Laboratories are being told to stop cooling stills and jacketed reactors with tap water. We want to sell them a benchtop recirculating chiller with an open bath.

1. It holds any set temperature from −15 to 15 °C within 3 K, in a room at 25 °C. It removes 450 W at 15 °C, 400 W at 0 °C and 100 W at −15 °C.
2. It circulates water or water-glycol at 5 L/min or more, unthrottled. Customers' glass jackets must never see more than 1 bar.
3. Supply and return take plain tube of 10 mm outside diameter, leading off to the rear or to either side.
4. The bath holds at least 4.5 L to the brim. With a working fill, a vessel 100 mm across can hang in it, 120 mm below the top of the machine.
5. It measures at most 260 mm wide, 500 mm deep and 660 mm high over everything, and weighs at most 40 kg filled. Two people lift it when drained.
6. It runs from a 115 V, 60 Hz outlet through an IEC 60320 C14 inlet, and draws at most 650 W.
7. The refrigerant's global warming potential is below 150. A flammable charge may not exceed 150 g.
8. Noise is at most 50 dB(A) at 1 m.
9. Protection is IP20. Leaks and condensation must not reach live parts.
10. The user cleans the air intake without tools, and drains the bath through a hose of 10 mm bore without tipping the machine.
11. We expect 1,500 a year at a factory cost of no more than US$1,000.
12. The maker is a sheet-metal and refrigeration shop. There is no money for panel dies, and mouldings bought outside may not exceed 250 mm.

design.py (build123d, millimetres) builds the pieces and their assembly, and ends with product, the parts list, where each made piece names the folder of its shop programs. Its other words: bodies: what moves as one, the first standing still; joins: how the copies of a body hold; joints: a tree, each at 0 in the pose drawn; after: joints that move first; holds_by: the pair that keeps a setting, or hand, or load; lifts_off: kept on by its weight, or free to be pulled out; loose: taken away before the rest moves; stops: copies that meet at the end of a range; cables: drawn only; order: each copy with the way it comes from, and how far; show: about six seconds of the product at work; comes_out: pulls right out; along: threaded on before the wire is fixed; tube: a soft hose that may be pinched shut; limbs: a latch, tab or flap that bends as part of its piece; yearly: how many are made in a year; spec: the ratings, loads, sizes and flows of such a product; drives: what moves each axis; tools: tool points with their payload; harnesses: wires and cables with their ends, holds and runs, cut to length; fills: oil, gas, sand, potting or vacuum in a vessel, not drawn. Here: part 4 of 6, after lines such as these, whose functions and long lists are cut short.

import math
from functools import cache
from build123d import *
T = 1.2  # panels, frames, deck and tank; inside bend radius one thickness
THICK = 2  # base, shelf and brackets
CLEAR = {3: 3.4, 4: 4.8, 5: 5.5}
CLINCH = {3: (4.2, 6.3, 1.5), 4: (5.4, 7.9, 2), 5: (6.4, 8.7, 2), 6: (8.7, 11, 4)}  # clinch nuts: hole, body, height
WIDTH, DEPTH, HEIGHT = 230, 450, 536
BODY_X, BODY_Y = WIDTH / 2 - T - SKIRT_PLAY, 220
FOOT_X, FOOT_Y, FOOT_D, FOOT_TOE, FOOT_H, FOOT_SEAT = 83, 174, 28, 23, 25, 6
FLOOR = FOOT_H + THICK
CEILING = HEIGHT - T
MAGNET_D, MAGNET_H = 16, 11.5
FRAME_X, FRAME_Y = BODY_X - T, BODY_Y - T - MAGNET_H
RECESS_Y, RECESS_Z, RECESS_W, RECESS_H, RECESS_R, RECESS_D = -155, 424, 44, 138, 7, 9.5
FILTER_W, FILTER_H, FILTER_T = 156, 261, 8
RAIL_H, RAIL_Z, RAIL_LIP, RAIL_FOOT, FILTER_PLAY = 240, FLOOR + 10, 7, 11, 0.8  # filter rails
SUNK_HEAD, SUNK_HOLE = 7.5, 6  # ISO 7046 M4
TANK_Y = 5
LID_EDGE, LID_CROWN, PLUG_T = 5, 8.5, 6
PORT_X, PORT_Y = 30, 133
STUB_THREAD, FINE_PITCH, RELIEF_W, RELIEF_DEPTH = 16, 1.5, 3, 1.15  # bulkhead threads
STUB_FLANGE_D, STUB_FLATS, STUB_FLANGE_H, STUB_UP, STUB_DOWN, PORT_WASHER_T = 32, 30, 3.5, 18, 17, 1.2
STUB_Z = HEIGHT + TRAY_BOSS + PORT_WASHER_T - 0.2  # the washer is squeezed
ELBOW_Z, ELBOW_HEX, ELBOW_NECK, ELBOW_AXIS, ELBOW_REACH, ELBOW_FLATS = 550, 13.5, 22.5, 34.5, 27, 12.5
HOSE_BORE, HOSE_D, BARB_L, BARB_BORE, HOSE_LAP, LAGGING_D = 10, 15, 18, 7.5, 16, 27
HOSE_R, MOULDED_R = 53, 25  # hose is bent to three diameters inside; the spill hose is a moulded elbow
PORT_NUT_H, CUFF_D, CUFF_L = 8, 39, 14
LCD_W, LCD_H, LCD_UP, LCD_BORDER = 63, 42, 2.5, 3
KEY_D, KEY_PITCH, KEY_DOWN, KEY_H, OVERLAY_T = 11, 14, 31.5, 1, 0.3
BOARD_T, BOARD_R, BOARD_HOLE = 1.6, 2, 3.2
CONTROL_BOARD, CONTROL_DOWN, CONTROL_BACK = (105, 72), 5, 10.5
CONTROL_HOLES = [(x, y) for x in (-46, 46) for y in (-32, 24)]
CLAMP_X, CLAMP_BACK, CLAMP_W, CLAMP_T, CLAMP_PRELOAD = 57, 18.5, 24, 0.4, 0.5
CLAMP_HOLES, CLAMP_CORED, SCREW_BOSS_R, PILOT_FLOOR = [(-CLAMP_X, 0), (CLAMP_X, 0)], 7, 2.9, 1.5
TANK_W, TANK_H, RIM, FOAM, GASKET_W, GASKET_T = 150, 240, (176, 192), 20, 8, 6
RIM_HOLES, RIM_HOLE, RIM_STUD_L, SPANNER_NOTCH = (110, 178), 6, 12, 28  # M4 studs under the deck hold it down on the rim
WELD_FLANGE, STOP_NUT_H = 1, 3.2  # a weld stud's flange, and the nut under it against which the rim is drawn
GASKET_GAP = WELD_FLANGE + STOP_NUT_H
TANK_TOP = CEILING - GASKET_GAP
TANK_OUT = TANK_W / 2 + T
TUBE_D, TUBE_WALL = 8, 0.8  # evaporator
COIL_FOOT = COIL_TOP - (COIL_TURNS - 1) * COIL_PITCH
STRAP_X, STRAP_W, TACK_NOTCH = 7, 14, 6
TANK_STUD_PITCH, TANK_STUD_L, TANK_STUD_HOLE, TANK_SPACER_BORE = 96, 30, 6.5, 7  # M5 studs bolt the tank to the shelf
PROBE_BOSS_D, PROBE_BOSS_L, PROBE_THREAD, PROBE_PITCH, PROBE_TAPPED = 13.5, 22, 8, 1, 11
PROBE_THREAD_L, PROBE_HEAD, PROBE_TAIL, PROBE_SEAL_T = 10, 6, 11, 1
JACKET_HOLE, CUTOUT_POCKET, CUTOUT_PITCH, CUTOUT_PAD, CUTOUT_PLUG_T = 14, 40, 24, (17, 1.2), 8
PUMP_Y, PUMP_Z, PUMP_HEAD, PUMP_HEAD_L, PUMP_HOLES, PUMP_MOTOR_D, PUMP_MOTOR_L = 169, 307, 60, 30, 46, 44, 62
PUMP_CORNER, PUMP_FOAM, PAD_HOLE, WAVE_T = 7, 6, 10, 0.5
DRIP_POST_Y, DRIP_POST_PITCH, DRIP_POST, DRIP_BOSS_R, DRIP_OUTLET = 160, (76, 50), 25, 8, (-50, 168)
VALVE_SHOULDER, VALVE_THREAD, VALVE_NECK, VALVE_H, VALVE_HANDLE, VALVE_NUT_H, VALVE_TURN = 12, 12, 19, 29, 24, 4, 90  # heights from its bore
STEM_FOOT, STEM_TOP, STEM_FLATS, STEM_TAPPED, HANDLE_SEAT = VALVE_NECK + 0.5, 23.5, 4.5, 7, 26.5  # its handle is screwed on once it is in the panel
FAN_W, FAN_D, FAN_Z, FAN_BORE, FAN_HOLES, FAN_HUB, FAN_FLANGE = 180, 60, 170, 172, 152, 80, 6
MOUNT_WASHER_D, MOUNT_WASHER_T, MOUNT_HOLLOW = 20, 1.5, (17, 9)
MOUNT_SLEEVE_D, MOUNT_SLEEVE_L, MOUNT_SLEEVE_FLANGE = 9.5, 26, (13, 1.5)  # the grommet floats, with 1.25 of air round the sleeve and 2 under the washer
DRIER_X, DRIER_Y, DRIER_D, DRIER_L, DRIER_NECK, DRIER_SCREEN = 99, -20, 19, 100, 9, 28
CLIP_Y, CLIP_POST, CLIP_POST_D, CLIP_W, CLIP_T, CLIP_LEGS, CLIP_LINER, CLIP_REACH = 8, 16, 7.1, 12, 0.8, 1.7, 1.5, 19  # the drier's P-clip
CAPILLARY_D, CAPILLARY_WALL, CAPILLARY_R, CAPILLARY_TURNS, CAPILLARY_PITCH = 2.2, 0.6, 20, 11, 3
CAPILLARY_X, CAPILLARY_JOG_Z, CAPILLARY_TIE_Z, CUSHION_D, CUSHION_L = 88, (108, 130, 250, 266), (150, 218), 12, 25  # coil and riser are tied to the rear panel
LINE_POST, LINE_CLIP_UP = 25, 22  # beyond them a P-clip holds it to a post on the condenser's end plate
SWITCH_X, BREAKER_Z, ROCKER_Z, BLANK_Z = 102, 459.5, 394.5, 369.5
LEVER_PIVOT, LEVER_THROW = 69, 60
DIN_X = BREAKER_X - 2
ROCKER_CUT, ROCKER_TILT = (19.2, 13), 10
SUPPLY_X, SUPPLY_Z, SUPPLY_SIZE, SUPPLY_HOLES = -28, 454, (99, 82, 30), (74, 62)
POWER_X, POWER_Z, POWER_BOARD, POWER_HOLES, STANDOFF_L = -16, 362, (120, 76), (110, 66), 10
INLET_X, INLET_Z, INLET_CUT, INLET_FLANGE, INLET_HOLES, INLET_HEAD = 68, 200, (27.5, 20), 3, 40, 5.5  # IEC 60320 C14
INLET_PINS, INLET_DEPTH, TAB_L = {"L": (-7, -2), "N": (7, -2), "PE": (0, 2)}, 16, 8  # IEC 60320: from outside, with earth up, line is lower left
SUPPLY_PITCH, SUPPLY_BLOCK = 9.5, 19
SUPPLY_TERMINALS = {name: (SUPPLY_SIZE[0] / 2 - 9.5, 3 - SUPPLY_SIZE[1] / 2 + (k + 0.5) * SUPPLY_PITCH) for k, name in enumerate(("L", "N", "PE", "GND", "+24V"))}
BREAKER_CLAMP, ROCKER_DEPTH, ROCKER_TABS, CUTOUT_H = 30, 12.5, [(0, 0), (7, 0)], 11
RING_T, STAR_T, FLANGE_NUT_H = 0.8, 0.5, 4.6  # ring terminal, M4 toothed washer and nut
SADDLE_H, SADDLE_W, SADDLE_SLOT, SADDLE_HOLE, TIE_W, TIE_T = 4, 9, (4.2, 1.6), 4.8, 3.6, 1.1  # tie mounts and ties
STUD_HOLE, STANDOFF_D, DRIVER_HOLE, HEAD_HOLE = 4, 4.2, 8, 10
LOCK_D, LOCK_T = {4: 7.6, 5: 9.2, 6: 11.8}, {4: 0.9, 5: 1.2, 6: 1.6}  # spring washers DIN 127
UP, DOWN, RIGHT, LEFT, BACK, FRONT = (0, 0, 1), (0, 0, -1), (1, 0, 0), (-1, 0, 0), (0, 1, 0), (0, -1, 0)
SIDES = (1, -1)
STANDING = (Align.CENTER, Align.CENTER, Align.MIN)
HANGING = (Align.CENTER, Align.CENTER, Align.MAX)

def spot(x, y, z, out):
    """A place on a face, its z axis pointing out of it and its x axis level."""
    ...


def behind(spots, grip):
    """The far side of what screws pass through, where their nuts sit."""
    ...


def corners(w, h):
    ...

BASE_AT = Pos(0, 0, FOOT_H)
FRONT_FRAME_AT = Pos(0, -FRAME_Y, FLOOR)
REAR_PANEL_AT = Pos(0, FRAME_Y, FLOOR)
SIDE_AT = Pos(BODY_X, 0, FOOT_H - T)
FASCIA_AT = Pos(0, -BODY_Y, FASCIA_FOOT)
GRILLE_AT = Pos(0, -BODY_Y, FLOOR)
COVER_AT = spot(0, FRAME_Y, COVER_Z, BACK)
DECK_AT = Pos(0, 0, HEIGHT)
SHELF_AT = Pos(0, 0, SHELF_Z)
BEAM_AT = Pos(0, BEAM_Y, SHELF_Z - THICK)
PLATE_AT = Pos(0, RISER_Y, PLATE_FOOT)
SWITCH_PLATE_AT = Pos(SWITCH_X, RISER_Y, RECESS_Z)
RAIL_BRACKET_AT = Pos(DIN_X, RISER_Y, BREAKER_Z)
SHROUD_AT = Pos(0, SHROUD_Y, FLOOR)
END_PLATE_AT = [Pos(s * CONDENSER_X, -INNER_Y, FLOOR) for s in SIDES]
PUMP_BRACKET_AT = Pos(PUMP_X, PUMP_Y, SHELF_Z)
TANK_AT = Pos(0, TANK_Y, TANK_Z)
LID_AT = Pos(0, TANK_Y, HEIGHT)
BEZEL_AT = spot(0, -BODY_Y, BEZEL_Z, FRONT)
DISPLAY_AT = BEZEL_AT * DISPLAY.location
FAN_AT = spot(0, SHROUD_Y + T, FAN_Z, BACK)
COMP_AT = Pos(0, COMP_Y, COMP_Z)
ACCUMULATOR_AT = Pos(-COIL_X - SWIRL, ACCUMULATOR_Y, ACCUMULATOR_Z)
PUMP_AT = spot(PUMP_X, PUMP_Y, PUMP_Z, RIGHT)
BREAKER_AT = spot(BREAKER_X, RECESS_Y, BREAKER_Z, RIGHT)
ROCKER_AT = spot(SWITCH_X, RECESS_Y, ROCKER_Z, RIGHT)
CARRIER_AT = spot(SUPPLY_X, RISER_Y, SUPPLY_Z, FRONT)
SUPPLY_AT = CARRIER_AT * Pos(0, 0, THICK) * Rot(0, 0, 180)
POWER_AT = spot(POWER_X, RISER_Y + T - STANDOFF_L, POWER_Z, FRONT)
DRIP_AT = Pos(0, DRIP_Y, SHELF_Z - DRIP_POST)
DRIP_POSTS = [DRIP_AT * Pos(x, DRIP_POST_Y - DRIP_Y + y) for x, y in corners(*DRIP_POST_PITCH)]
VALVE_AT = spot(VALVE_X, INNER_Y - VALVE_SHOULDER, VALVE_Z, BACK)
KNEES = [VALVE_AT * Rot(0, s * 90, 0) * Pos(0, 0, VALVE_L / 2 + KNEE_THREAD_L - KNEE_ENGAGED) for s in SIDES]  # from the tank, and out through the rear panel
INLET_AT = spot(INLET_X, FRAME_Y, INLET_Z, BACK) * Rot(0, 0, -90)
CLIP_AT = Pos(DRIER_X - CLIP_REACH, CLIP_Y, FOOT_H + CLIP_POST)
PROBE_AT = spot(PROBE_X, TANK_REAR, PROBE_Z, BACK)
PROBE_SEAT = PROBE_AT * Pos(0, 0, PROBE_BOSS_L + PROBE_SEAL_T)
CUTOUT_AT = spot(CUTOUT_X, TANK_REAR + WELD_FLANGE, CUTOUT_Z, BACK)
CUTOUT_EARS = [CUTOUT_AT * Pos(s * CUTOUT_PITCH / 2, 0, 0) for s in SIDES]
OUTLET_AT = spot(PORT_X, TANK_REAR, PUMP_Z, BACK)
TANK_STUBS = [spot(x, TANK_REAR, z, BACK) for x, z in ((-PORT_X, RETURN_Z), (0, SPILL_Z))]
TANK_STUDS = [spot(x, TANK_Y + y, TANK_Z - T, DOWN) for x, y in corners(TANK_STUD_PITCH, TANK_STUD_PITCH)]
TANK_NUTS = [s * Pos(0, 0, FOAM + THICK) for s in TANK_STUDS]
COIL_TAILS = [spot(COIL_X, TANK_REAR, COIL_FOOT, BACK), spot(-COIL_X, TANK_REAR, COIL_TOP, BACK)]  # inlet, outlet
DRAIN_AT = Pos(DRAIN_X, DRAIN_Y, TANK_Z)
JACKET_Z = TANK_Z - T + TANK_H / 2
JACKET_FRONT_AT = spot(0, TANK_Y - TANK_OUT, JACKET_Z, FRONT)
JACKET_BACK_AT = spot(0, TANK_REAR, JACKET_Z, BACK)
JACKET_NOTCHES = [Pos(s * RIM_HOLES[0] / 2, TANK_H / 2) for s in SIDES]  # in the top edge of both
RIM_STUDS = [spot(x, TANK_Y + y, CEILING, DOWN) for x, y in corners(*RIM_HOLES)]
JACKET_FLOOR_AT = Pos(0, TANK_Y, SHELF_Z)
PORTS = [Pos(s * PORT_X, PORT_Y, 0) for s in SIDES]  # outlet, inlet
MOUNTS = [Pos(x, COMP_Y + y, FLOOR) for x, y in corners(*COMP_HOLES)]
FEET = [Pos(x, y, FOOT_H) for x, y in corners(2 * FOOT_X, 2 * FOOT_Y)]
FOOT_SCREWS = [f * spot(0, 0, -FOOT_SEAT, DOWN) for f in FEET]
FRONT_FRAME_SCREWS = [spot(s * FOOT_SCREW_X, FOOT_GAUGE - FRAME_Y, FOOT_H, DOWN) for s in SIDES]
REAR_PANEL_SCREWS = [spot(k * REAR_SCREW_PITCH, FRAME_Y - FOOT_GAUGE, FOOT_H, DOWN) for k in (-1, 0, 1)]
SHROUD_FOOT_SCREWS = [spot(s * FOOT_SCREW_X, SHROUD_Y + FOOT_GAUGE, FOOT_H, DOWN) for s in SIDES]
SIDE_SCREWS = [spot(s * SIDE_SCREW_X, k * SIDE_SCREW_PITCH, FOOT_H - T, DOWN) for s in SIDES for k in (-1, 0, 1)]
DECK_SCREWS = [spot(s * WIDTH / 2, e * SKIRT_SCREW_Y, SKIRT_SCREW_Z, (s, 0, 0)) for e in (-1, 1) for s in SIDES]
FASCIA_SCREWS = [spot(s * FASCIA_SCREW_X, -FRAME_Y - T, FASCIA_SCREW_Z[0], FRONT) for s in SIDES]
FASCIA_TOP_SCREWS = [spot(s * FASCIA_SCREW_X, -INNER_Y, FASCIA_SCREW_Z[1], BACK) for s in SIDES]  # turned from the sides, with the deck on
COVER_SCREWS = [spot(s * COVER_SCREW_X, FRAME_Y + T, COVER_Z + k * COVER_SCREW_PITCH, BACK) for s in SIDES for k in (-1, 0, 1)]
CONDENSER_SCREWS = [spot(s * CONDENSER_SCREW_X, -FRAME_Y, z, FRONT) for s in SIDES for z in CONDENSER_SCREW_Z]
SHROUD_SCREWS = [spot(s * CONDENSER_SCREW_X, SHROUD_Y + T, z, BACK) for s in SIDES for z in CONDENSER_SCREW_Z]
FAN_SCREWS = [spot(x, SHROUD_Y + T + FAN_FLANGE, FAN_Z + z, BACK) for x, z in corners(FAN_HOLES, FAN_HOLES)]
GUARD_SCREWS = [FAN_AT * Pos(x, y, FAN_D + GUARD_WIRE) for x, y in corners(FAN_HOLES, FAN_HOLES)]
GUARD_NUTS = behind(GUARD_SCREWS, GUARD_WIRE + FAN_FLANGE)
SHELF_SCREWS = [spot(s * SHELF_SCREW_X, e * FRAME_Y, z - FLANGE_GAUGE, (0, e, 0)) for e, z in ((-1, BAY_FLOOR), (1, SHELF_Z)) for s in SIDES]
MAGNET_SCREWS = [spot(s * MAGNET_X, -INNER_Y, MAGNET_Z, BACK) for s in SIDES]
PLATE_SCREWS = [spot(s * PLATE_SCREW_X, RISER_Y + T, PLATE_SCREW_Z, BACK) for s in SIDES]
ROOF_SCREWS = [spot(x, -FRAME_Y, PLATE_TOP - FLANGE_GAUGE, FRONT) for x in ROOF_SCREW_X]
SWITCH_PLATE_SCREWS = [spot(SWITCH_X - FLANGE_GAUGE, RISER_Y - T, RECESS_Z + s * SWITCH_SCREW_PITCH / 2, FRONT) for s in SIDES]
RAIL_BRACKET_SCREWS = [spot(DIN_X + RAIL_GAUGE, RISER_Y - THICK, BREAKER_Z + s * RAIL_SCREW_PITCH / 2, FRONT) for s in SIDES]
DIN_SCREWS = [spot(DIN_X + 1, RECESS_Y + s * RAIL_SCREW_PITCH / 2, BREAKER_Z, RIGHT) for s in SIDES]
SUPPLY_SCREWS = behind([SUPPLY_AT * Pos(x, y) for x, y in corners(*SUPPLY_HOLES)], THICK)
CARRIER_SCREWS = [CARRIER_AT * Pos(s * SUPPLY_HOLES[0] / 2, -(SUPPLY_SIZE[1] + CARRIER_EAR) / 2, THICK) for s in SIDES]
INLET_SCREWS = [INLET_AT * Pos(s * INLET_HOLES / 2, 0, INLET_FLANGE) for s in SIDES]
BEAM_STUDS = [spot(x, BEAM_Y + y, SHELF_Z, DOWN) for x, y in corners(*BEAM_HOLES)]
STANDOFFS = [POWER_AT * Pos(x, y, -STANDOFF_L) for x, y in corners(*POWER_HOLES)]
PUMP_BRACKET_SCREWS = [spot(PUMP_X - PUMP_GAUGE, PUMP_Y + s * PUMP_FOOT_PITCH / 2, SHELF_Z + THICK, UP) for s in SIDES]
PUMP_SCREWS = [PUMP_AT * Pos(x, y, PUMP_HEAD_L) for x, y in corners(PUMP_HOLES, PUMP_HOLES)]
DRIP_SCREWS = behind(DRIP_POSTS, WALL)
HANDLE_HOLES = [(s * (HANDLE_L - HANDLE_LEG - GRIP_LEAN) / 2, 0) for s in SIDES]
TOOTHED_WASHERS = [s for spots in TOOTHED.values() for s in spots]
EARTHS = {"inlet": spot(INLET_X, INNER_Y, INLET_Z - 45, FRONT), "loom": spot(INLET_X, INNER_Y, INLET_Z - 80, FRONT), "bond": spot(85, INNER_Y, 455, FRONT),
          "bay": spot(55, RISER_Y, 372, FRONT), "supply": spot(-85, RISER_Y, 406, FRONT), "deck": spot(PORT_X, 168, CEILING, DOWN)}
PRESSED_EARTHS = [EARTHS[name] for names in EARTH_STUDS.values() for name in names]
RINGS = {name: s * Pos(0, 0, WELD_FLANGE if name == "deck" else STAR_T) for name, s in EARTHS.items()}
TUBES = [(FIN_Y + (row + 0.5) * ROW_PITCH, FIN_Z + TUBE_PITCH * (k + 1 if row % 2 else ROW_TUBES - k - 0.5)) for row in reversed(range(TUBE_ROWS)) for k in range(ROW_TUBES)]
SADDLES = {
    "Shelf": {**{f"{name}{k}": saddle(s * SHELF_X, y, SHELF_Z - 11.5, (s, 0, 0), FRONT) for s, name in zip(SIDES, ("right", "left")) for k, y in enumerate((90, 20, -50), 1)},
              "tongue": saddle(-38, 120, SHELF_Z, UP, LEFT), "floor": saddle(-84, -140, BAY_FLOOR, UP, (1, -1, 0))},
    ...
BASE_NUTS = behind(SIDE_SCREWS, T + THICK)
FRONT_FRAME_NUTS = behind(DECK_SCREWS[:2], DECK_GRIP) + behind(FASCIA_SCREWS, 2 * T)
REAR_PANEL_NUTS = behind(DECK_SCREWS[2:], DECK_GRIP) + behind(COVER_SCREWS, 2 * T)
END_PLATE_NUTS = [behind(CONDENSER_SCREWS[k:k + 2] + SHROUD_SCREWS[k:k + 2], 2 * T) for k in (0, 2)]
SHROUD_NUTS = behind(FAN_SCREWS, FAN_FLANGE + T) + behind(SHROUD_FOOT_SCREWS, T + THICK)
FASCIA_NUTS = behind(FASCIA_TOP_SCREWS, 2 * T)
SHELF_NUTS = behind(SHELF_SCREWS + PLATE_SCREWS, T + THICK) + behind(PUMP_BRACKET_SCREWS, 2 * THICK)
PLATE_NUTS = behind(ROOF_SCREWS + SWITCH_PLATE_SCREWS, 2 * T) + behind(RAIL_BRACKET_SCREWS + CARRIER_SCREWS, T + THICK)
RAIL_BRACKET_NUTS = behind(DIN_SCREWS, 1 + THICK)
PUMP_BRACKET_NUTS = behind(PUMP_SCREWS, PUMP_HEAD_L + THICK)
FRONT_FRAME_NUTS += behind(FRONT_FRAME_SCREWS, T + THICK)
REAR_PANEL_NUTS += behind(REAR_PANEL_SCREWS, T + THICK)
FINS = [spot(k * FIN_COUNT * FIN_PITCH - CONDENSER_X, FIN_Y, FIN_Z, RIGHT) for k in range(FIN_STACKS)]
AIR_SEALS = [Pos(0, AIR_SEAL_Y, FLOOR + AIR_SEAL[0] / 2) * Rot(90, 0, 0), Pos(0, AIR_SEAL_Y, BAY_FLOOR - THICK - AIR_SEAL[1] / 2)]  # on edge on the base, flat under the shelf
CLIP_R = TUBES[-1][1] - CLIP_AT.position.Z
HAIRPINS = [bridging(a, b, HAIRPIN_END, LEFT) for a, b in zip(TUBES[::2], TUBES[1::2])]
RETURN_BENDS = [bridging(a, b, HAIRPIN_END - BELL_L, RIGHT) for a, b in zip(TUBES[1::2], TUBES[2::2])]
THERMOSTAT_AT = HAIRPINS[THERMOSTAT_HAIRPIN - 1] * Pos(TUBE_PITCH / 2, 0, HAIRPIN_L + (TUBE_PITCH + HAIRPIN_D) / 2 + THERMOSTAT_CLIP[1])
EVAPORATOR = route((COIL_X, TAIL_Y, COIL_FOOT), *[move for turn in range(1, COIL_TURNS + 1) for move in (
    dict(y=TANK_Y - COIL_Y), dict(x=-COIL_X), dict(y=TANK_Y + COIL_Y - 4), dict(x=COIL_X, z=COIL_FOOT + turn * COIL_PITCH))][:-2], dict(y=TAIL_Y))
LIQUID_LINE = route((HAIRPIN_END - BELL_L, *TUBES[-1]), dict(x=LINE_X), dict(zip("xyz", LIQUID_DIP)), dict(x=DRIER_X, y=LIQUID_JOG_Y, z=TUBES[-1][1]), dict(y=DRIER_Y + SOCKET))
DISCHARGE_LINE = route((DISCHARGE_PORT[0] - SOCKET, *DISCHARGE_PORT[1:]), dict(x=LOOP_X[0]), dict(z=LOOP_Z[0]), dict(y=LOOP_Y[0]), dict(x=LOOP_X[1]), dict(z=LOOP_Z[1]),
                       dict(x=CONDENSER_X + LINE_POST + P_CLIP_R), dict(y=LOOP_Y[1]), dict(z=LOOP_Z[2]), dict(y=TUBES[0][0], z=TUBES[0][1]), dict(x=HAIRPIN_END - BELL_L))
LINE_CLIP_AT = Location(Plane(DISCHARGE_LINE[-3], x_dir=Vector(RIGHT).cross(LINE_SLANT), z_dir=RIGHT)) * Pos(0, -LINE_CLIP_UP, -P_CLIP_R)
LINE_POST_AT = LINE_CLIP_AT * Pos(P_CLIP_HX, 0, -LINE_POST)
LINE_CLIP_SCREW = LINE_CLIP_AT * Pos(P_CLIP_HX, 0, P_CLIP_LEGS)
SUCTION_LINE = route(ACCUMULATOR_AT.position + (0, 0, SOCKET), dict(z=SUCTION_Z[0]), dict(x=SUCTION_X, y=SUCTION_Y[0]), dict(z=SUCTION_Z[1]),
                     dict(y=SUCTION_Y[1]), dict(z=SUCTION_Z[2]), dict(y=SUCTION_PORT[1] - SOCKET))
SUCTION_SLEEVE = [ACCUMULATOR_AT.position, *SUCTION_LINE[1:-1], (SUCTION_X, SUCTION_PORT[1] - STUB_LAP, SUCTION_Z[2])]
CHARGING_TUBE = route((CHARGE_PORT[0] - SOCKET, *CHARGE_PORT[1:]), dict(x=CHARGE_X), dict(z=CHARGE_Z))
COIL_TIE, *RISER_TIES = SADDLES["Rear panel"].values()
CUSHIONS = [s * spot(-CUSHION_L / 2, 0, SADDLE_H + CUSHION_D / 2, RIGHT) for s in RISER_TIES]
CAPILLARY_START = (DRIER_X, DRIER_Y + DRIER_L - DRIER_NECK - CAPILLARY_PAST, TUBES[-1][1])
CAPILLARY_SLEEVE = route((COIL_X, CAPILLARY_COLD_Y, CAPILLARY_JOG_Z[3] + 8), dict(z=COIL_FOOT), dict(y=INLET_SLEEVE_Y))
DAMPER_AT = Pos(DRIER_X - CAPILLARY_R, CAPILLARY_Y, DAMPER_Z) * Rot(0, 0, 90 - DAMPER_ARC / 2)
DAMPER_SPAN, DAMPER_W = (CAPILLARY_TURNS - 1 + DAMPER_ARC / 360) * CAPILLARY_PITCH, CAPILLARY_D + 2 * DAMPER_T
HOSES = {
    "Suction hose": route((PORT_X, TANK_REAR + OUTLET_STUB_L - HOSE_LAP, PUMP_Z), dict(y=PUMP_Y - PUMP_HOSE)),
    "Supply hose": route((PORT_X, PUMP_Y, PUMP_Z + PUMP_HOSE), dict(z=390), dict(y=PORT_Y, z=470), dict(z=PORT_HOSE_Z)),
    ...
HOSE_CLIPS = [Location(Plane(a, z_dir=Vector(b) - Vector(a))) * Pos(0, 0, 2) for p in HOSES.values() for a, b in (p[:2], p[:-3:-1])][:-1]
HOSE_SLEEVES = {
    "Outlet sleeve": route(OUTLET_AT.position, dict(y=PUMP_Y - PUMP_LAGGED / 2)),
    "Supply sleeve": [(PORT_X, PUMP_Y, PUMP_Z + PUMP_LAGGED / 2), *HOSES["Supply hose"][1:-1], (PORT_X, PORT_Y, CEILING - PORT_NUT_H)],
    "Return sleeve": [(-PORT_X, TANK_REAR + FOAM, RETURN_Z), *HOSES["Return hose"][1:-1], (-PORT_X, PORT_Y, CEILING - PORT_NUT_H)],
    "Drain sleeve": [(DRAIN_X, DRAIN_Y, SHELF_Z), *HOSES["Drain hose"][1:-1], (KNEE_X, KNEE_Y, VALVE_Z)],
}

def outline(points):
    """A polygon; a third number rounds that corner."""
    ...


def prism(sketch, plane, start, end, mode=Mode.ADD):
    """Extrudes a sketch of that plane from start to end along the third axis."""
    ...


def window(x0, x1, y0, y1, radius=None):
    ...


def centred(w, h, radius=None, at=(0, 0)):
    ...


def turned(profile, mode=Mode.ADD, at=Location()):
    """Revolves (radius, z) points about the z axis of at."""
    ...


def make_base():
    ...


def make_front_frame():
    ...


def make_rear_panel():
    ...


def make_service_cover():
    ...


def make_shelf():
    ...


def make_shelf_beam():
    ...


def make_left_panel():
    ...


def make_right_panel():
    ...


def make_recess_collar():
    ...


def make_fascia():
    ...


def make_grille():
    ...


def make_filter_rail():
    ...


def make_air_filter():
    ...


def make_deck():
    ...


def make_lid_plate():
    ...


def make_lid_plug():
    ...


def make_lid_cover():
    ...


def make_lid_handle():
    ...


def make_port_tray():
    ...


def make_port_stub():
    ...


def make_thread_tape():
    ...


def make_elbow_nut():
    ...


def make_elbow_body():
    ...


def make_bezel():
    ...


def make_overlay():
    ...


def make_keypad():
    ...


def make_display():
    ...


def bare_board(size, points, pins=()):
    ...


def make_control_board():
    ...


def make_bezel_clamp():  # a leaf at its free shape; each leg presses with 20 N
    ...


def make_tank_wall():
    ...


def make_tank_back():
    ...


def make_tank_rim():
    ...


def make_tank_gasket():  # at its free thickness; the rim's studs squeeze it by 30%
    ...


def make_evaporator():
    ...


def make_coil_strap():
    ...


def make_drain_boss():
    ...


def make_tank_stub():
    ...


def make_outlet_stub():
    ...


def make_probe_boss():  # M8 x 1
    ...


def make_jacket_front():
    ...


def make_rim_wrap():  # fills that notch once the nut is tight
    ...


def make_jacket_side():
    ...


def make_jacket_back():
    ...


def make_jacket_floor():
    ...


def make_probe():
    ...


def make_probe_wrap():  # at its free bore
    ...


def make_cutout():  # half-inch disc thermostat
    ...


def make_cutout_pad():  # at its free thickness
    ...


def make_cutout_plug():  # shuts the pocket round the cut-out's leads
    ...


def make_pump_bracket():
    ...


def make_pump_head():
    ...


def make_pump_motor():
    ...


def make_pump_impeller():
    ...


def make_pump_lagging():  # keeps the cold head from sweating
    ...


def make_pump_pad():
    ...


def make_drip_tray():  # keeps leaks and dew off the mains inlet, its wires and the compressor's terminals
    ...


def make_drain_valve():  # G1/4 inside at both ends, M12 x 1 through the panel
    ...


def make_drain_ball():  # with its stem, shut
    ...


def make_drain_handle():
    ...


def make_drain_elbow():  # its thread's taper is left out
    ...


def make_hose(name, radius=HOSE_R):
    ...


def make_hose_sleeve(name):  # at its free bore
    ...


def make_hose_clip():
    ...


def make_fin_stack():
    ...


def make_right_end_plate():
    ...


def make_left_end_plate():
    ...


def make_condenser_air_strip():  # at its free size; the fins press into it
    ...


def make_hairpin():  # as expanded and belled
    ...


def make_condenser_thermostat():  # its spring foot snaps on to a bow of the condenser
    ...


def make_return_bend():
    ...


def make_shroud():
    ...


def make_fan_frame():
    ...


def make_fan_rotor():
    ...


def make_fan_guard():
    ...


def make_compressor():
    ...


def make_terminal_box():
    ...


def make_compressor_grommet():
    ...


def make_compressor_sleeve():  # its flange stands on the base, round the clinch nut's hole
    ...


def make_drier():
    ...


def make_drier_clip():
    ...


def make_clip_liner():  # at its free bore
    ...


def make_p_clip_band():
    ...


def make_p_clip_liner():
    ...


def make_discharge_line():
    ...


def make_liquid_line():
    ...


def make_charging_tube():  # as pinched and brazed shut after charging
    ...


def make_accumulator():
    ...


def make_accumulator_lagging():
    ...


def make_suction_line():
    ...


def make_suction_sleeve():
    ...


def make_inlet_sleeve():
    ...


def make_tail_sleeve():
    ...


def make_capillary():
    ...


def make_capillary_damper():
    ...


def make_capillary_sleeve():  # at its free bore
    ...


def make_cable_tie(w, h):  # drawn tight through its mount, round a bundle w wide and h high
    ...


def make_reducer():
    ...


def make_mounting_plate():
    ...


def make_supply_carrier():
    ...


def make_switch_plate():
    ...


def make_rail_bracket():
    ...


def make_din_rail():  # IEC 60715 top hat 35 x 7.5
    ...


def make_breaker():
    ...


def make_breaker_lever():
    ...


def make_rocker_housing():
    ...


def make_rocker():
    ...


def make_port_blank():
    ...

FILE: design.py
def make_power_supply():
    length, width, height = SUPPLY_SIZE
    edge, pitch = length / 2 - 17, SUPPLY_PITCH
    with BuildPart() as supply:
        prism(window(-length / 2, edge, -width / 2, width / 2), Plane.XY, 0, height)
        Box(length, width, 3, align=STANDING)
        with Locations(SUPPLY_TERMINALS["PE"]):
            Box(15, 5 * pitch, SUPPLY_BLOCK, align=STANDING)
            with GridLocations(0, pitch, 1, 6):
                Box(15, 1.5, height - 5, align=STANDING)
            with GridLocations(0, pitch, 1, 5):
                Cylinder(3.3, SUPPLY_BLOCK + 3, align=STANDING)  # terminal screws
        with Locations((-8.5, 0, height)), GridLocations(8, 8, 8, 8):
            Cylinder(2.5, 2, mode=Mode.SUBTRACT)
        with GridLocations(*SUPPLY_HOLES, 2, 2):
            Cylinder(1.5, 3.5, align=STANDING, mode=Mode.SUBTRACT)
    return supply.part


def make_power_board():
    return bare_board(POWER_BOARD, corners(*POWER_HOLES))


def make_mains_inlet():
    w, h = INLET_CUT
    with BuildPart() as inlet:
        with BuildSketch():
            RectangleRounded(31, 24, 2)
            SlotCenterToCenter(INLET_HOLES, 10)
        extrude(amount=INLET_FLANGE)
        with Locations((0, 0, INLET_FLANGE)), GridLocations(INLET_HOLES, 0, 2, 1):
            CounterSinkHole(CLEAR[3] / 2, INLET_HEAD / 2, counter_sink_angle=90)
        prism(centred(w - 0.4, h - 0.4, 2.3), Plane.XY, -INLET_DEPTH, 0)
        prism(outline([(-12.3, -8.3), (12.3, -8.3), (12.3, 3.3), (7.3, 8.3), (-7.3, 8.3), (-12.3, 3.3)]), Plane.XY, -13.5, INLET_FLANGE, Mode.SUBTRACT)
        with Locations(*[(x, y, -INLET_DEPTH) for x, y in INLET_PINS.values()]):
            Box(2, 4, 17.5, align=STANDING)
            Box(0.8, 6.3, TAB_L, align=HANGING)
    return inlet.part


# ---------------------------------------------------------------- standard parts
def hexagon(flats, height):
    r = flats / 2
    with BuildPart() as blank:
        with BuildSketch():
            RegularPolygon(r, 6, major_radius=False)
        extrude(amount=height)
        turned([(0, 0), (0.98 * r, 0), (1.2 * r, 0.12 * r), (1.2 * r, height - 0.12 * r), (0.98 * r, height), (0, height)], Mode.INTERSECT)
    return blank.part


@cache
def make_screw(d, length):
    head, high = {2.9: (5.5, 2.4), 3: (5.6, 2.4), 4: (8, 3.1), 5: (9.5, 3.7)}[d]
    with BuildPart() as screw:  # pan head with a cross recess
        turned([(0, -length), (0.39 * d, -length), (d / 2, 0.12 * d - length), (d / 2, 0), (head / 2, 0), (head / 2, high, 0.6 * high), (0, high)])
        with Locations((0, 0, high)), PolarLocations(0, 2, angular_range=180):
            Box(0.5 * head, 0.2 * d, 0.6 * high, align=HANGING, mode=Mode.SUBTRACT)
    return screw.part


@cache
def make_sunk_screw(d, length, head):
    with BuildPart() as screw:  # countersunk, with a cross recess
        turned([(0, -length), (0.39 * d, -length), (d / 2, 0.12 * d - length), (d / 2, (d - head) / 2), (head / 2, 0), (0, 0)])
        with PolarLocations(0, 2, angular_range=180):
            Box(d, 0.2 * d, 0.35 * d, align=HANGING, mode=Mode.SUBTRACT)
    return screw.part


@cache
def make_bolt(d, length):
    with BuildPart() as bolt:
        add(hexagon(*{4: (7, 2.8), 5: (8, 3.5), 6: (10, 4)}[d]))
        turned([(0, -length), (0.4 * d, -length), (d / 2, 0.1 * d - length), (d / 2, 0), (0, 0)])
    return bolt.part


@cache
def make_nut(d, flats, height):
    with BuildPart() as nut:
        add(hexagon(flats, height))
        Hole(d / 2)
    return nut.part


@cache
def make_lock_nut(d):
    flats, height, collar, top = {4: (7, 3.2, 6.6, 5), 5: (8, 4.7, 7.5, 6.2)}[d]
    with BuildPart() as nut:  # with a nylon insert
        add(hexagon(flats, height))
        turned([(0, height), (collar / 2, height), (collar / 2, top, 0.5), (0, top)])
        Hole(d / 2)
    return nut.part


@cache
def make_flange_nut():
    with BuildPart() as nut:  # M4; its teeth are left out
        add(hexagon(7, FLANGE_NUT_H))
        turned([(0, 0), (5, 0), (5, 0.8), (3.4, 1.5), (0, 1.5)])
        Hole(2)
    return nut.part


@cache
def make_clinch_nut(d):
    shank, body, height = CLINCH[d]
    with BuildPart() as nut:
        turned([(d / 2, -0.9), (shank / 2, -0.9), (shank / 2, 0), (body / 2, 0), (body / 2, height), (d / 2, height)])
    return nut.part


@cache
def make_ring(bore, outside, height):
    with BuildPart() as ring:
        Cylinder(outside / 2, height, align=STANDING)
        Hole(bore / 2)
    return ring.part


def make_lock_washer(d):  # pressed flat
    return make_ring(d + 0.1, LOCK_D[d], LOCK_T[d])


@cache
def make_star_washer():
    with BuildPart() as washer:  # its teeth pressed flat
        add(make_ring(4.3, 8, STAR_T))
        with PolarLocations(4, 8):
            Box(2, 1.2, 2 * STAR_T, mode=Mode.SUBTRACT)
    return washer.part


@cache
def make_stud(d, length, flange=None):
    with BuildPart() as stud:
        turned([(0, 0), (d / 2, 0), (d / 2, length - 0.4), (d / 2 - 0.4, length), (0, length)])
        if flange:
            Cylinder(flange / 2, WELD_FLANGE, align=STANDING)
    return stud.part


@cache
def make_tie_mount(sheet):
    r = SADDLE_HOLE / 2 - 0.05
    with BuildPart() as mount:
        turned([(0, 0), (r, 0), (r, -sheet), (r + 0.5, -sheet), (r - 0.9, -sheet - 3.5), (0, -sheet - 3.5)])
        Box(1.6, 2 * SADDLE_HOLE, 2 * SADDLE_HOLE, align=HANGING, mode=Mode.SUBTRACT)  # two sprung legs
        extrude(centred(13, SADDLE_W, 2), SADDLE_H)
        prism(centred(*SADDLE_SLOT, at=(0, SADDLE_H / 2)), Plane.XZ, -5, 5, Mode.SUBTRACT)  # for the tie
    return mount.part


def make_foot():
    with BuildPart() as foot:
        turned([(2.65, 0), (FOOT_D / 2, 0), (FOOT_TOE / 2, -FOOT_H, 1.5), (5.5, -FOOT_H), (5.5, -FOOT_SEAT), (2.65, -FOOT_SEAT)])
    return foot.part


def make_magnet():
    with BuildPart() as magnet:
        turned([(1.5, 0), (3, 0), (3, 7), (MAGNET_D / 2, 7), (MAGNET_D / 2, MAGNET_H), (0, MAGNET_H), (0, 6), (1.5, 6)])
    return magnet.part


if __name__ == "__main__":
    m4, clinch, on_teeth = make_screw(4, 8), make_clinch_nut(4), Pos(0, 0, STAR_T)
    foot, magnet, rail, bolt, clip = make_foot(), make_magnet(), make_filter_rail(), make_bolt(6, 40), make_hose_clip()
    fin_stack, hairpin, return_bend, grommet = make_fin_stack(), make_hairpin(), make_return_bend(), make_compressor_grommet()
    tank_stub, jacket_side, collar, drain_elbow = make_tank_stub(), make_jacket_side(), make_recess_collar(), make_drain_elbow()
    port_stub, elbow_nut, elbow_body = make_port_stub(), make_elbow_nut(), make_elbow_body()
    assembly = Compound(children=[
        BASE_AT * make_base(),  # Base-1
        *[s * clinch for s in BASE_NUTS],  # Base nut
        *[f * Pos(0, 0, THICK) * make_clinch_nut(5) for f in FEET],  # Foot nut
        *[s * make_clinch_nut(6) for s in behind(MOUNTS, THICK)],  # Compressor nut
        *[f * foot for f in FEET],  # Foot
        *[s * make_screw(5, 12) for s in FOOT_SCREWS],  # Foot screw
        FRONT_FRAME_AT * make_front_frame(),  # Front frame-1
        *[s * clinch for s in FRONT_FRAME_NUTS],  # Front frame nut
        *[s * on_teeth * m4 for s in FRONT_FRAME_SCREWS],  # Front frame screw
        *[s * magnet for s in behind(MAGNET_SCREWS, T)],  # Magnet
        *[s * make_screw(3, 6) for s in MAGNET_SCREWS],  # Magnet screw
        REAR_PANEL_AT * make_rear_panel(),  # Rear panel-1
        *[s * clinch for s in REAR_PANEL_NUTS],  # Rear panel nut
        *[s * on_teeth * m4 for s in REAR_PANEL_SCREWS],  # Rear panel screw
        COVER_AT * make_service_cover(),  # Service cover-1
        *[s * on_teeth * m4 for s in COVER_SCREWS],  # Cover screw
        SHELF_AT * make_shelf(),  # Shelf-1
        *[s * clinch for s in SHELF_NUTS],  # Shelf nut
        *[s * on_teeth * m4 for s in SHELF_SCREWS],  # Shelf screw
        BEAM_AT * make_shelf_beam(),  # Shelf beam-1
        *[s * make_stud(4, 10) for s in BEAM_STUDS],  # Beam stud
        *[s * Pos(0, 0, 2 * THICK) * make_flange_nut() for s in BEAM_STUDS],  # Beam nut
        *[s * make_star_washer() for s in TOOTHED_WASHERS],  # Toothed washer

        SIDE_AT * make_right_panel(),  # Right panel-1
        Rot(0, 0, 180) * SIDE_AT * make_left_panel(),  # Left panel-1
        *[spot(FRAME_X, RECESS_Y, RECESS_Z, RIGHT) * Rot(0, 0, turn) * collar for turn in (0, 180)],  # Recess collar
        *[s * on_teeth * make_bolt(4, 8) for s in SIDE_SCREWS],  # Side screw
        FASCIA_AT * make_fascia(),  # Fascia-1
        *[s * clinch for s in FASCIA_NUTS],  # Fascia nut
        *[s * on_teeth * m4 for s in FASCIA_SCREWS],  # Fascia screw
        *[s * on_teeth * make_bolt(4, 8) for s in FASCIA_TOP_SCREWS],  # Fascia top screw
        GRILLE_AT * make_grille(),  # Grille-1
        *[Pos(0, T - BODY_Y, RAIL_Z + RAIL_H / 2) * Rot(0, turn, 0) * Pos(FILTER_W / 2 + FILTER_PLAY, 0, 0) * rail for turn in (0, 180)],  # Filter rail
        Pos(0, T - BODY_Y, FLOOR + T) * make_air_filter(),  # Air filter-1
        DECK_AT * make_deck(),  # Deck-1
        *[s * make_sunk_screw(4, 8, SUNK_HEAD) for s in DECK_SCREWS],  # Deck screw

        LID_AT * make_lid_plate(),  # Lid plate-1
        LID_AT * Pos(0, 0, -PLUG_T) * make_lid_plug(),  # Lid plug-1
        LID_AT * Pos(0, 0, T) * make_lid_cover(),  # Lid cover-1
        LID_AT * Pos(0, 0, T + LID_CROWN) * make_lid_handle(),  # Lid handle-1
        *[LID_AT * spot(x, y, -PLUG_T, DOWN) * make_screw(2.9, 25) for x, y in HANDLE_HOLES],  # Handle screw
        Pos(0, PORT_Y, HEIGHT) * make_port_tray(),  # Port tray-1
        *[p * Pos(0, 0, STUB_Z - PORT_WASHER_T) * make_ring(STUB_THREAD, 31, PORT_WASHER_T) for p in PORTS],  # Port washer
        *[p * Pos(0, 0, STUB_Z) * port_stub for p in PORTS],  # Port stub
        *[p * spot(0, 0, CEILING, DOWN) * make_nut(STUB_THREAD, 24, PORT_NUT_H) for p in PORTS],  # Port nut
        *[p * spot(0, 0, CEILING, DOWN) * make_ring(LAGGING_D, CUFF_D, CUFF_L) for p in PORTS],  # Port cuff
        *[p * Pos(0, 0, STUB_Z + STUB_FLANGE_H) * make_thread_tape() for p in PORTS],  # Thread tape
        *[p * Pos(0, 0, ELBOW_Z) * Rot(0, 0, 30) * elbow_nut for p in PORTS],  # Elbow nut
        *[p * Pos(0, 0, ELBOW_Z) * elbow_body for p in PORTS],  # Elbow body

        BEZEL_AT * make_bezel(),  # Bezel-1
        DISPLAY_AT * make_overlay(),  # Overlay-1
        DISPLAY_AT * Pos(0, -KEY_DOWN) * make_keypad(),  # Keypad-1
        DISPLAY_AT * Pos(0, LCD_UP) * make_display(),  # Display-1
        DISPLAY_AT * Pos(0, -CONTROL_DOWN, -CONTROL_BACK - BOARD_T) * make_control_board(),  # Control board-1
        *[DISPLAY_AT * spot(x, y, -CONTROL_BACK - BOARD_T, DOWN) * make_screw(2.9, 9.5) for x, y in CONTROL_HOLES],  # Control board screw
        DISPLAY_AT * Pos(0, 0, -CLAMP_BACK) * make_bezel_clamp(),  # Bezel clamp-1
        *[DISPLAY_AT * spot(x, y, -CLAMP_BACK - CLAMP_T, DOWN) * make_screw(2.9, 9.5) for x, y in CLAMP_HOLES],  # Bezel screw

        TANK_AT * make_tank_wall(),  # Tank wall-1
        TANK_AT * make_tank_back(),  # Tank back-1
        TANK_AT * Pos(0, 0, TANK_H - T) * make_tank_rim(),  # Tank rim-1
        Pos(0, TANK_Y, TANK_TOP - T + 0.1) * make_tank_gasket(),  # Tank gasket-1
        *[s * make_stud(4, RIM_STUD_L, 5.5) for s in RIM_STUDS],  # Rim stud
        *[s * Pos(0, 0, WELD_FLANGE) * make_nut(4, 7, STOP_NUT_H) for s in RIM_STUDS],  # Rim stop nut
        *[s * Pos(0, 0, GASKET_GAP + T) * make_flange_nut() for s in RIM_STUDS],  # Rim nut
        *[jacket * notch * make_rim_wrap() for jacket in (JACKET_FRONT_AT, JACKET_BACK_AT) for notch in JACKET_NOTCHES],  # Rim wrap
        Pos(EVAPORATOR[0]) * make_evaporator(),  # Evaporator-1
        Pos(STRAP_X, TANK_Y - TANK_W / 2, COIL_FOOT - TUBE_D / 2) * make_coil_strap(),  # Coil strap-1
        DRAIN_AT * make_drain_boss(),  # Drain boss-1
        *[s * tank_stub for s in TANK_STUBS],  # Tank stub
        OUTLET_AT * make_outlet_stub(),  # Outlet stub-1
        *[s * make_stud(5, TANK_STUD_L, 6.5) for s in TANK_STUDS],  # Tank stud
        *[s * make_ring(TANK_SPACER_BORE, JACKET_HOLE, FOAM) for s in TANK_STUDS],  # Tank spacer
        *[s * make_ring(5.3, 10, 1) for s in TANK_NUTS],  # Tank washer
        *[s * Pos(0, 0, 1) * make_lock_nut(5) for s in TANK_NUTS],  # Tank nut
        PROBE_AT * make_probe_boss(),  # Probe boss-1
        PROBE_AT * Pos(0, 0, PROBE_BOSS_L) * make_ring(8.2, 11.5, PROBE_SEAL_T),  # Probe seal-1
        PROBE_SEAT * make_probe(),  # Probe-1
        PROBE_AT * Pos(0, 0, FOAM) * make_probe_wrap(),  # Probe wrap-1
        *[s * Pos(0, 0, -WELD_FLANGE) * make_stud(3, 8, 4.5) for s in CUTOUT_EARS],  # Cutout stud
        CUTOUT_AT * Pos(0, 0, -WELD_FLANGE) * make_cutout_pad(),  # Cutout pad-1
        CUTOUT_AT * make_cutout(),  # Cutout-1
        *[s * Pos(0, 0, 1) * make_ring(3.2, 7, 0.5) for s in CUTOUT_EARS],  # Cutout washer
        *[s * Pos(0, 0, 1.5) * make_nut(3, 5.5, 2.4) for s in CUTOUT_EARS],  # Cutout nut
        CUTOUT_AT * Pos(0, 0, CUTOUT_H) * make_cutout_plug(),  # Cutout plug-1
        JACKET_FRONT_AT * make_jacket_front(),  # Jacket front-1
        JACKET_BACK_AT * make_jacket_back(),  # Jacket back-1
        *[spot(s * TANK_OUT, TANK_Y, JACKET_Z, (s, 0, 0)) * jacket_side for s in SIDES],  # Jacket side
        JACKET_FLOOR_AT * make_jacket_floor(),  # Jacket floor-1

        PUMP_BRACKET_AT * make_pump_bracket(),  # Pump bracket-1
        *[s * clinch for s in PUMP_BRACKET_NUTS],  # Pump bracket nut
        *[s * make_lock_washer(4) for s in PUMP_BRACKET_SCREWS],  # Pump bracket lock washer
        *[s * Pos(0, 0, LOCK_T[4]) * m4 for s in PUMP_BRACKET_SCREWS],  # Pump bracket screw
        PUMP_AT * make_pump_head(),  # Pump head-1
        PUMP_AT * make_pump_motor(),  # Pump motor-1
        PUMP_AT * make_pump_impeller(),  # Pump impeller-1
        *[s * make_ring(4.3, 9, WAVE_T) for s in PUMP_SCREWS],  # Pump washer
        *[s * Pos(0, 0, WAVE_T) * make_screw(4, 35) for s in PUMP_SCREWS],  # Pump screw
        PUMP_AT * make_pump_lagging(),  # Pump lagging-1
        PUMP_AT * Pos(0, 0, PUMP_HEAD_L) * make_pump_pad(),  # Pump pad-1
        DRIP_AT * make_drip_tray(),  # Drip tray-1
        *[s * make_ring(4, CLIP_POST_D, DRIP_POST) for s in DRIP_POSTS],  # Drip tray post
        *[s * make_ring(4.3, 9, WAVE_T) for s in DRIP_SCREWS],  # Drip tray washer
        *[s * Pos(0, 0, WAVE_T) * m4 for s in DRIP_SCREWS],  # Drip tray screw
        VALVE_AT * make_drain_valve(),  # Drain valve-1
        VALVE_AT * make_drain_ball(),  # Drain ball-1
        VALVE_AT * make_drain_handle(),  # Drain handle-1
        VALVE_AT * Pos(0, 0, HANDLE_SEAT) * make_screw(3, 8),  # Drain handle screw-1
        VALVE_AT * Pos(0, 0, VALVE_SHOULDER + T) * make_nut(VALVE_THREAD, 17, VALVE_NUT_H),  # Drain nut-1
        *[k * drain_elbow for k in KNEES],  # Drain elbow
        Pos(HOSES["Suction hose"][0]) * make_hose("Suction hose"),  # Suction hose-1
        Pos(HOSES["Supply hose"][0]) * make_hose("Supply hose"),  # Supply hose-1
        Pos(HOSES["Return hose"][0]) * make_hose("Return hose"),  # Return hose-1
        Pos(HOSES["Spill hose"][0]) * make_hose("Spill hose", MOULDED_R),  # Spill hose-1
        Pos(HOSES["Drain hose"][0]) * make_hose("Drain hose"),  # Drain hose-1
        Pos(HOSES["Drip hose"][0]) * make_hose("Drip hose"),  # Drip hose-1
        *[s * clip for s in HOSE_CLIPS],  # Hose clip
        Pos(HOSE_SLEEVES["Outlet sleeve"][0]) * make_hose_sleeve("Outlet sleeve"),  # Outlet sleeve-1
        Pos(HOSE_SLEEVES["Supply sleeve"][0]) * make_hose_sleeve("Supply sleeve"),  # Supply sleeve-1
        Pos(HOSE_SLEEVES["Return sleeve"][0]) * make_hose_sleeve("Return sleeve"),  # Return sleeve-1
        Pos(HOSE_SLEEVES["Drain sleeve"][0]) * make_hose_sleeve("Drain sleeve"),  # Drain sleeve-1

        *[s * fin_stack for s in FINS],  # Fin stack
        END_PLATE_AT[0] * make_right_end_plate(),  # Right end plate-1

        END_PLATE_AT[1] * make_left_end_plate(),  # Left end plate-1
        *[s * clinch for s in END_PLATE_NUTS[0]],  # Right end plate nut
        *[s * clinch for s in END_PLATE_NUTS[1]],  # Left end plate nut
        *[s * make_condenser_air_strip() for s in AIR_SEALS],  # Condenser air strip
        *[s * hairpin for s in HAIRPINS],  # Hairpin
        *[s * return_bend for s in RETURN_BENDS],  # Return bend
        THERMOSTAT_AT * make_condenser_thermostat(),  # Condenser thermostat-1
        SHROUD_AT * make_shroud(),  # Shroud-1
        *[s * clinch for s in SHROUD_NUTS],  # Shroud nut
        *[s * on_teeth * m4 for s in CONDENSER_SCREWS],  # Condenser screw
        *[s * on_teeth * m4 for s in SHROUD_SCREWS + SHROUD_FOOT_SCREWS],  # Shroud screw
        FAN_AT * make_fan_frame(),  # Fan frame-1
        FAN_AT * make_fan_rotor(),  # Fan rotor-1
        *[s * on_teeth * make_bolt(4, 12) for s in FAN_SCREWS],  # Fan screw
        FAN_AT * Pos(0, 0, FAN_D) * make_fan_guard(),  # Fan guard-1
        *[s * make_screw(4, 16) for s in GUARD_SCREWS],  # Fan guard screw
        *[s * make_lock_nut(4) for s in GUARD_NUTS],  # Fan guard nut
        COMP_AT * make_compressor(),  # Compressor-1
        COMP_AT * make_terminal_box(),  # Terminal box-1
        *[m * grommet for m in MOUNTS],  # Compressor grommet
        *[m * make_compressor_sleeve() for m in MOUNTS],  # Compressor sleeve
        *[m * Pos(0, 0, MOUNT_SLEEVE_L) * make_ring(6.4, MOUNT_WASHER_D, MOUNT_WASHER_T) for m in MOUNTS],  # Compressor washer
        *[m * Pos(0, 0, MOUNT_SLEEVE_L + MOUNT_WASHER_T) * make_lock_washer(6) for m in MOUNTS],  # Compressor lock washer
        *[m * Pos(0, 0, MOUNT_SLEEVE_L + MOUNT_WASHER_T + LOCK_T[6]) * bolt for m in MOUNTS],  # Compressor bolt
        Pos(DISCHARGE_LINE[0]) * make_discharge_line(),  # Discharge line-1
        LINE_POST_AT * make_ring(5, CLIP_POST_D, LINE_POST),  # Discharge post-1
        LINE_CLIP_AT * make_p_clip_band(),  # Discharge clip-1
        LINE_CLIP_AT * make_p_clip_liner(),  # Discharge clip liner-1
        LINE_CLIP_SCREW * make_lock_washer(5),  # Discharge clip lock washer-1
        LINE_CLIP_SCREW * Pos(0, 0, LOCK_T[5]) * make_screw(5, 12),  # Discharge clip screw-1
        Pos(LIQUID_LINE[0]) * make_liquid_line(),  # Liquid line-1
        spot(DRIER_X, DRIER_Y, TUBES[-1][1], BACK) * make_drier(),  # Drier-1
        CLIP_AT * Pos(0, 0, -CLIP_POST) * make_ring(5, CLIP_POST_D, CLIP_POST),  # Drier post-1
        CLIP_AT * make_drier_clip(),  # Drier clip-1
        CLIP_AT * spot(CLIP_REACH, -CLIP_W / 2 - 1, CLIP_R, BACK) * make_clip_liner(),  # Drier clip liner-1
        CLIP_AT * Pos(0, 0, CLIP_LEGS) * make_lock_washer(5),  # Drier clip lock washer-1
        CLIP_AT * Pos(0, 0, CLIP_LEGS + LOCK_T[5]) * make_bolt(5, 12),  # Drier clip screw-1
        Pos(CAPILLARY_START) * make_capillary(),  # Capillary-1
        DAMPER_AT * make_capillary_damper(),  # Capillary damper-1
        COIL_TIE * make_cable_tie(DAMPER_SPAN + DAMPER_W, DAMPER_W),  # Coil tie-1
        *[s * make_ring(CAPILLARY_D - 0.2, CUSHION_D, CUSHION_L) for s in CUSHIONS],  # Capillary cushion
        *[s * make_cable_tie(CUSHION_D, CUSHION_D) for s in RISER_TIES],  # Riser tie
        Pos(CAPILLARY_SLEEVE[0]) * make_capillary_sleeve(),  # Capillary sleeve-1
        spot(*EVAPORATOR[0], BACK) * make_reducer(),  # Reducer-1
        ACCUMULATOR_AT * make_accumulator(),  # Accumulator-1
        ACCUMULATOR_AT * make_accumulator_lagging(),  # Accumulator lagging-1
        *[COIL_TAILS[1] * Pos(0, 0, FOAM) * Rot(0, 0, turn) * make_tail_sleeve() for turn in (0, 180)],  # Tail sleeve
        Pos(SUCTION_LINE[0]) * make_suction_line(),  # Suction line-1
        Pos(SUCTION_SLEEVE[0]) * make_suction_sleeve(),  # Suction sleeve-1
        *[COIL_TAILS[0] * Pos(0, 0, FOAM) * Rot(0, 0, turn) * make_inlet_sleeve() for turn in (0, 180)],  # Inlet sleeve
        Pos(CHARGING_TUBE[0]) * make_charging_tube(),  # Charging tube-1

        PLATE_AT * make_mounting_plate(),  # Mounting plate-1
        *[s * clinch for s in PLATE_NUTS],  # Mounting plate nut
        *[s * m4 for s in PLATE_SCREWS + ROOF_SCREWS],  # Mounting plate screw
        SWITCH_PLATE_AT * make_switch_plate(),  # Switch plate-1
        *[s * on_teeth * make_screw(4, 6) for s in SWITCH_PLATE_SCREWS],  # Switch plate screw
        RAIL_BRACKET_AT * make_rail_bracket(),  # Rail bracket-1
        *[s * clinch for s in RAIL_BRACKET_NUTS],  # Rail bracket nut
        *[s * make_screw(4, 6) for s in RAIL_BRACKET_SCREWS],  # Rail bracket screw
        spot(DIN_X, RECESS_Y, BREAKER_Z, RIGHT) * make_din_rail(),  # DIN rail-1
        *[s * make_screw(4, 6) for s in DIN_SCREWS],  # DIN rail screw
        BREAKER_AT * make_breaker(),  # Breaker-1
        BREAKER_AT * Pos(0, 0, LEVER_PIVOT) * Rot(-LEVER_THROW / 2, 0, 0) * make_breaker_lever(),  # Breaker lever-1
        ROCKER_AT * make_rocker_housing(),  # Rocker housing-1
        ROCKER_AT * Pos(0, 0, 1) * Rot(0, -ROCKER_TILT, 0) * make_rocker(),  # Rocker-1
        spot(SWITCH_X, RECESS_Y, BLANK_Z, RIGHT) * make_port_blank(),  # Port blank-1
        CARRIER_AT * make_supply_carrier(),  # Supply carrier-1
        *[s * make_screw(4, 6) for s in CARRIER_SCREWS],  # Supply carrier screw
        SUPPLY_AT * make_power_supply(),  # Power supply-1
        *[s * make_screw(3, 4) for s in SUPPLY_SCREWS],  # Power supply screw
        *[s * make_ring(3, STANDOFF_D, STANDOFF_L) for s in STANDOFFS],  # Standoff
        POWER_AT * make_power_board(),  # Power board-1
        *[s * Pos(0, 0, STANDOFF_L + BOARD_T) * make_screw(3, 6) for s in STANDOFFS],  # Power board screw
        INLET_AT * make_mains_inlet(),  # Mains inlet-1
        *[s * make_clinch_nut(3) for s in behind(INLET_SCREWS, INLET_FLANGE + T)],  # Mains inlet nut
        *[s * make_sunk_screw(3, 8, INLET_HEAD) for s in INLET_SCREWS],  # Mains inlet screw
        *[s * Pos(0, 0, -T) * make_stud(4, 10) for s in PRESSED_EARTHS],  # Earth stud
        *[s * make_star_washer() for s in PRESSED_EARTHS],  # Earth star washer
        EARTHS["deck"] * make_stud(4, 10, 5.5),  # Deck earth stud-1
        *[s * Pos(0, 0, RING_T) * make_flange_nut() for s in RINGS.values()],  # Earth nut
        *[s * make_tie_mount(THICK) for s in SADDLES["Shelf"].values()],  # Shelf tie mount
        *[s * make_tie_mount(T) for s in SADDLES["Mounting plate"].values()],  # Mounting plate tie mount
        *[s * make_tie_mount(T) for s in SADDLES["Front frame"].values()],  # Front frame tie mount
        *[s * make_tie_mount(T) for s in SADDLES["Rear panel"].values()],  # Rear panel tie mount
    ])


# ---------------------------------------------------------------- product
WHITE, BLUE, STAINLESS, GALVANISED = "#f1f2f4 paint", "#0a9be0", "stainless steel 304", "galvanised steel DX51D"
FAN = "mains axial fan 180 x 180 x 60, outer-rotor motor 115 V 45 W, 650 m3/h, ball bearings, thermal protector approved for propane"
PUMP = "magnetic-drive vortex pump, brushless motor 24 V 30 W, 6 L/min, stops at 0.75 bar on water"
COMPRESSOR = "hermetic piston compressor R290, 1/2 hp, 115 V 60 Hz 460 W, with capacitor, and start relay and overload protector approved for propane"
ELBOW = "push-in elbow G1/2 female, 10 mm tube, swivelling, all metal, 10 bar"
BREAKER = "residual-current circuit breaker with overcurrent trip, 2-pole C10, 30 mA, 110 to 240 V"
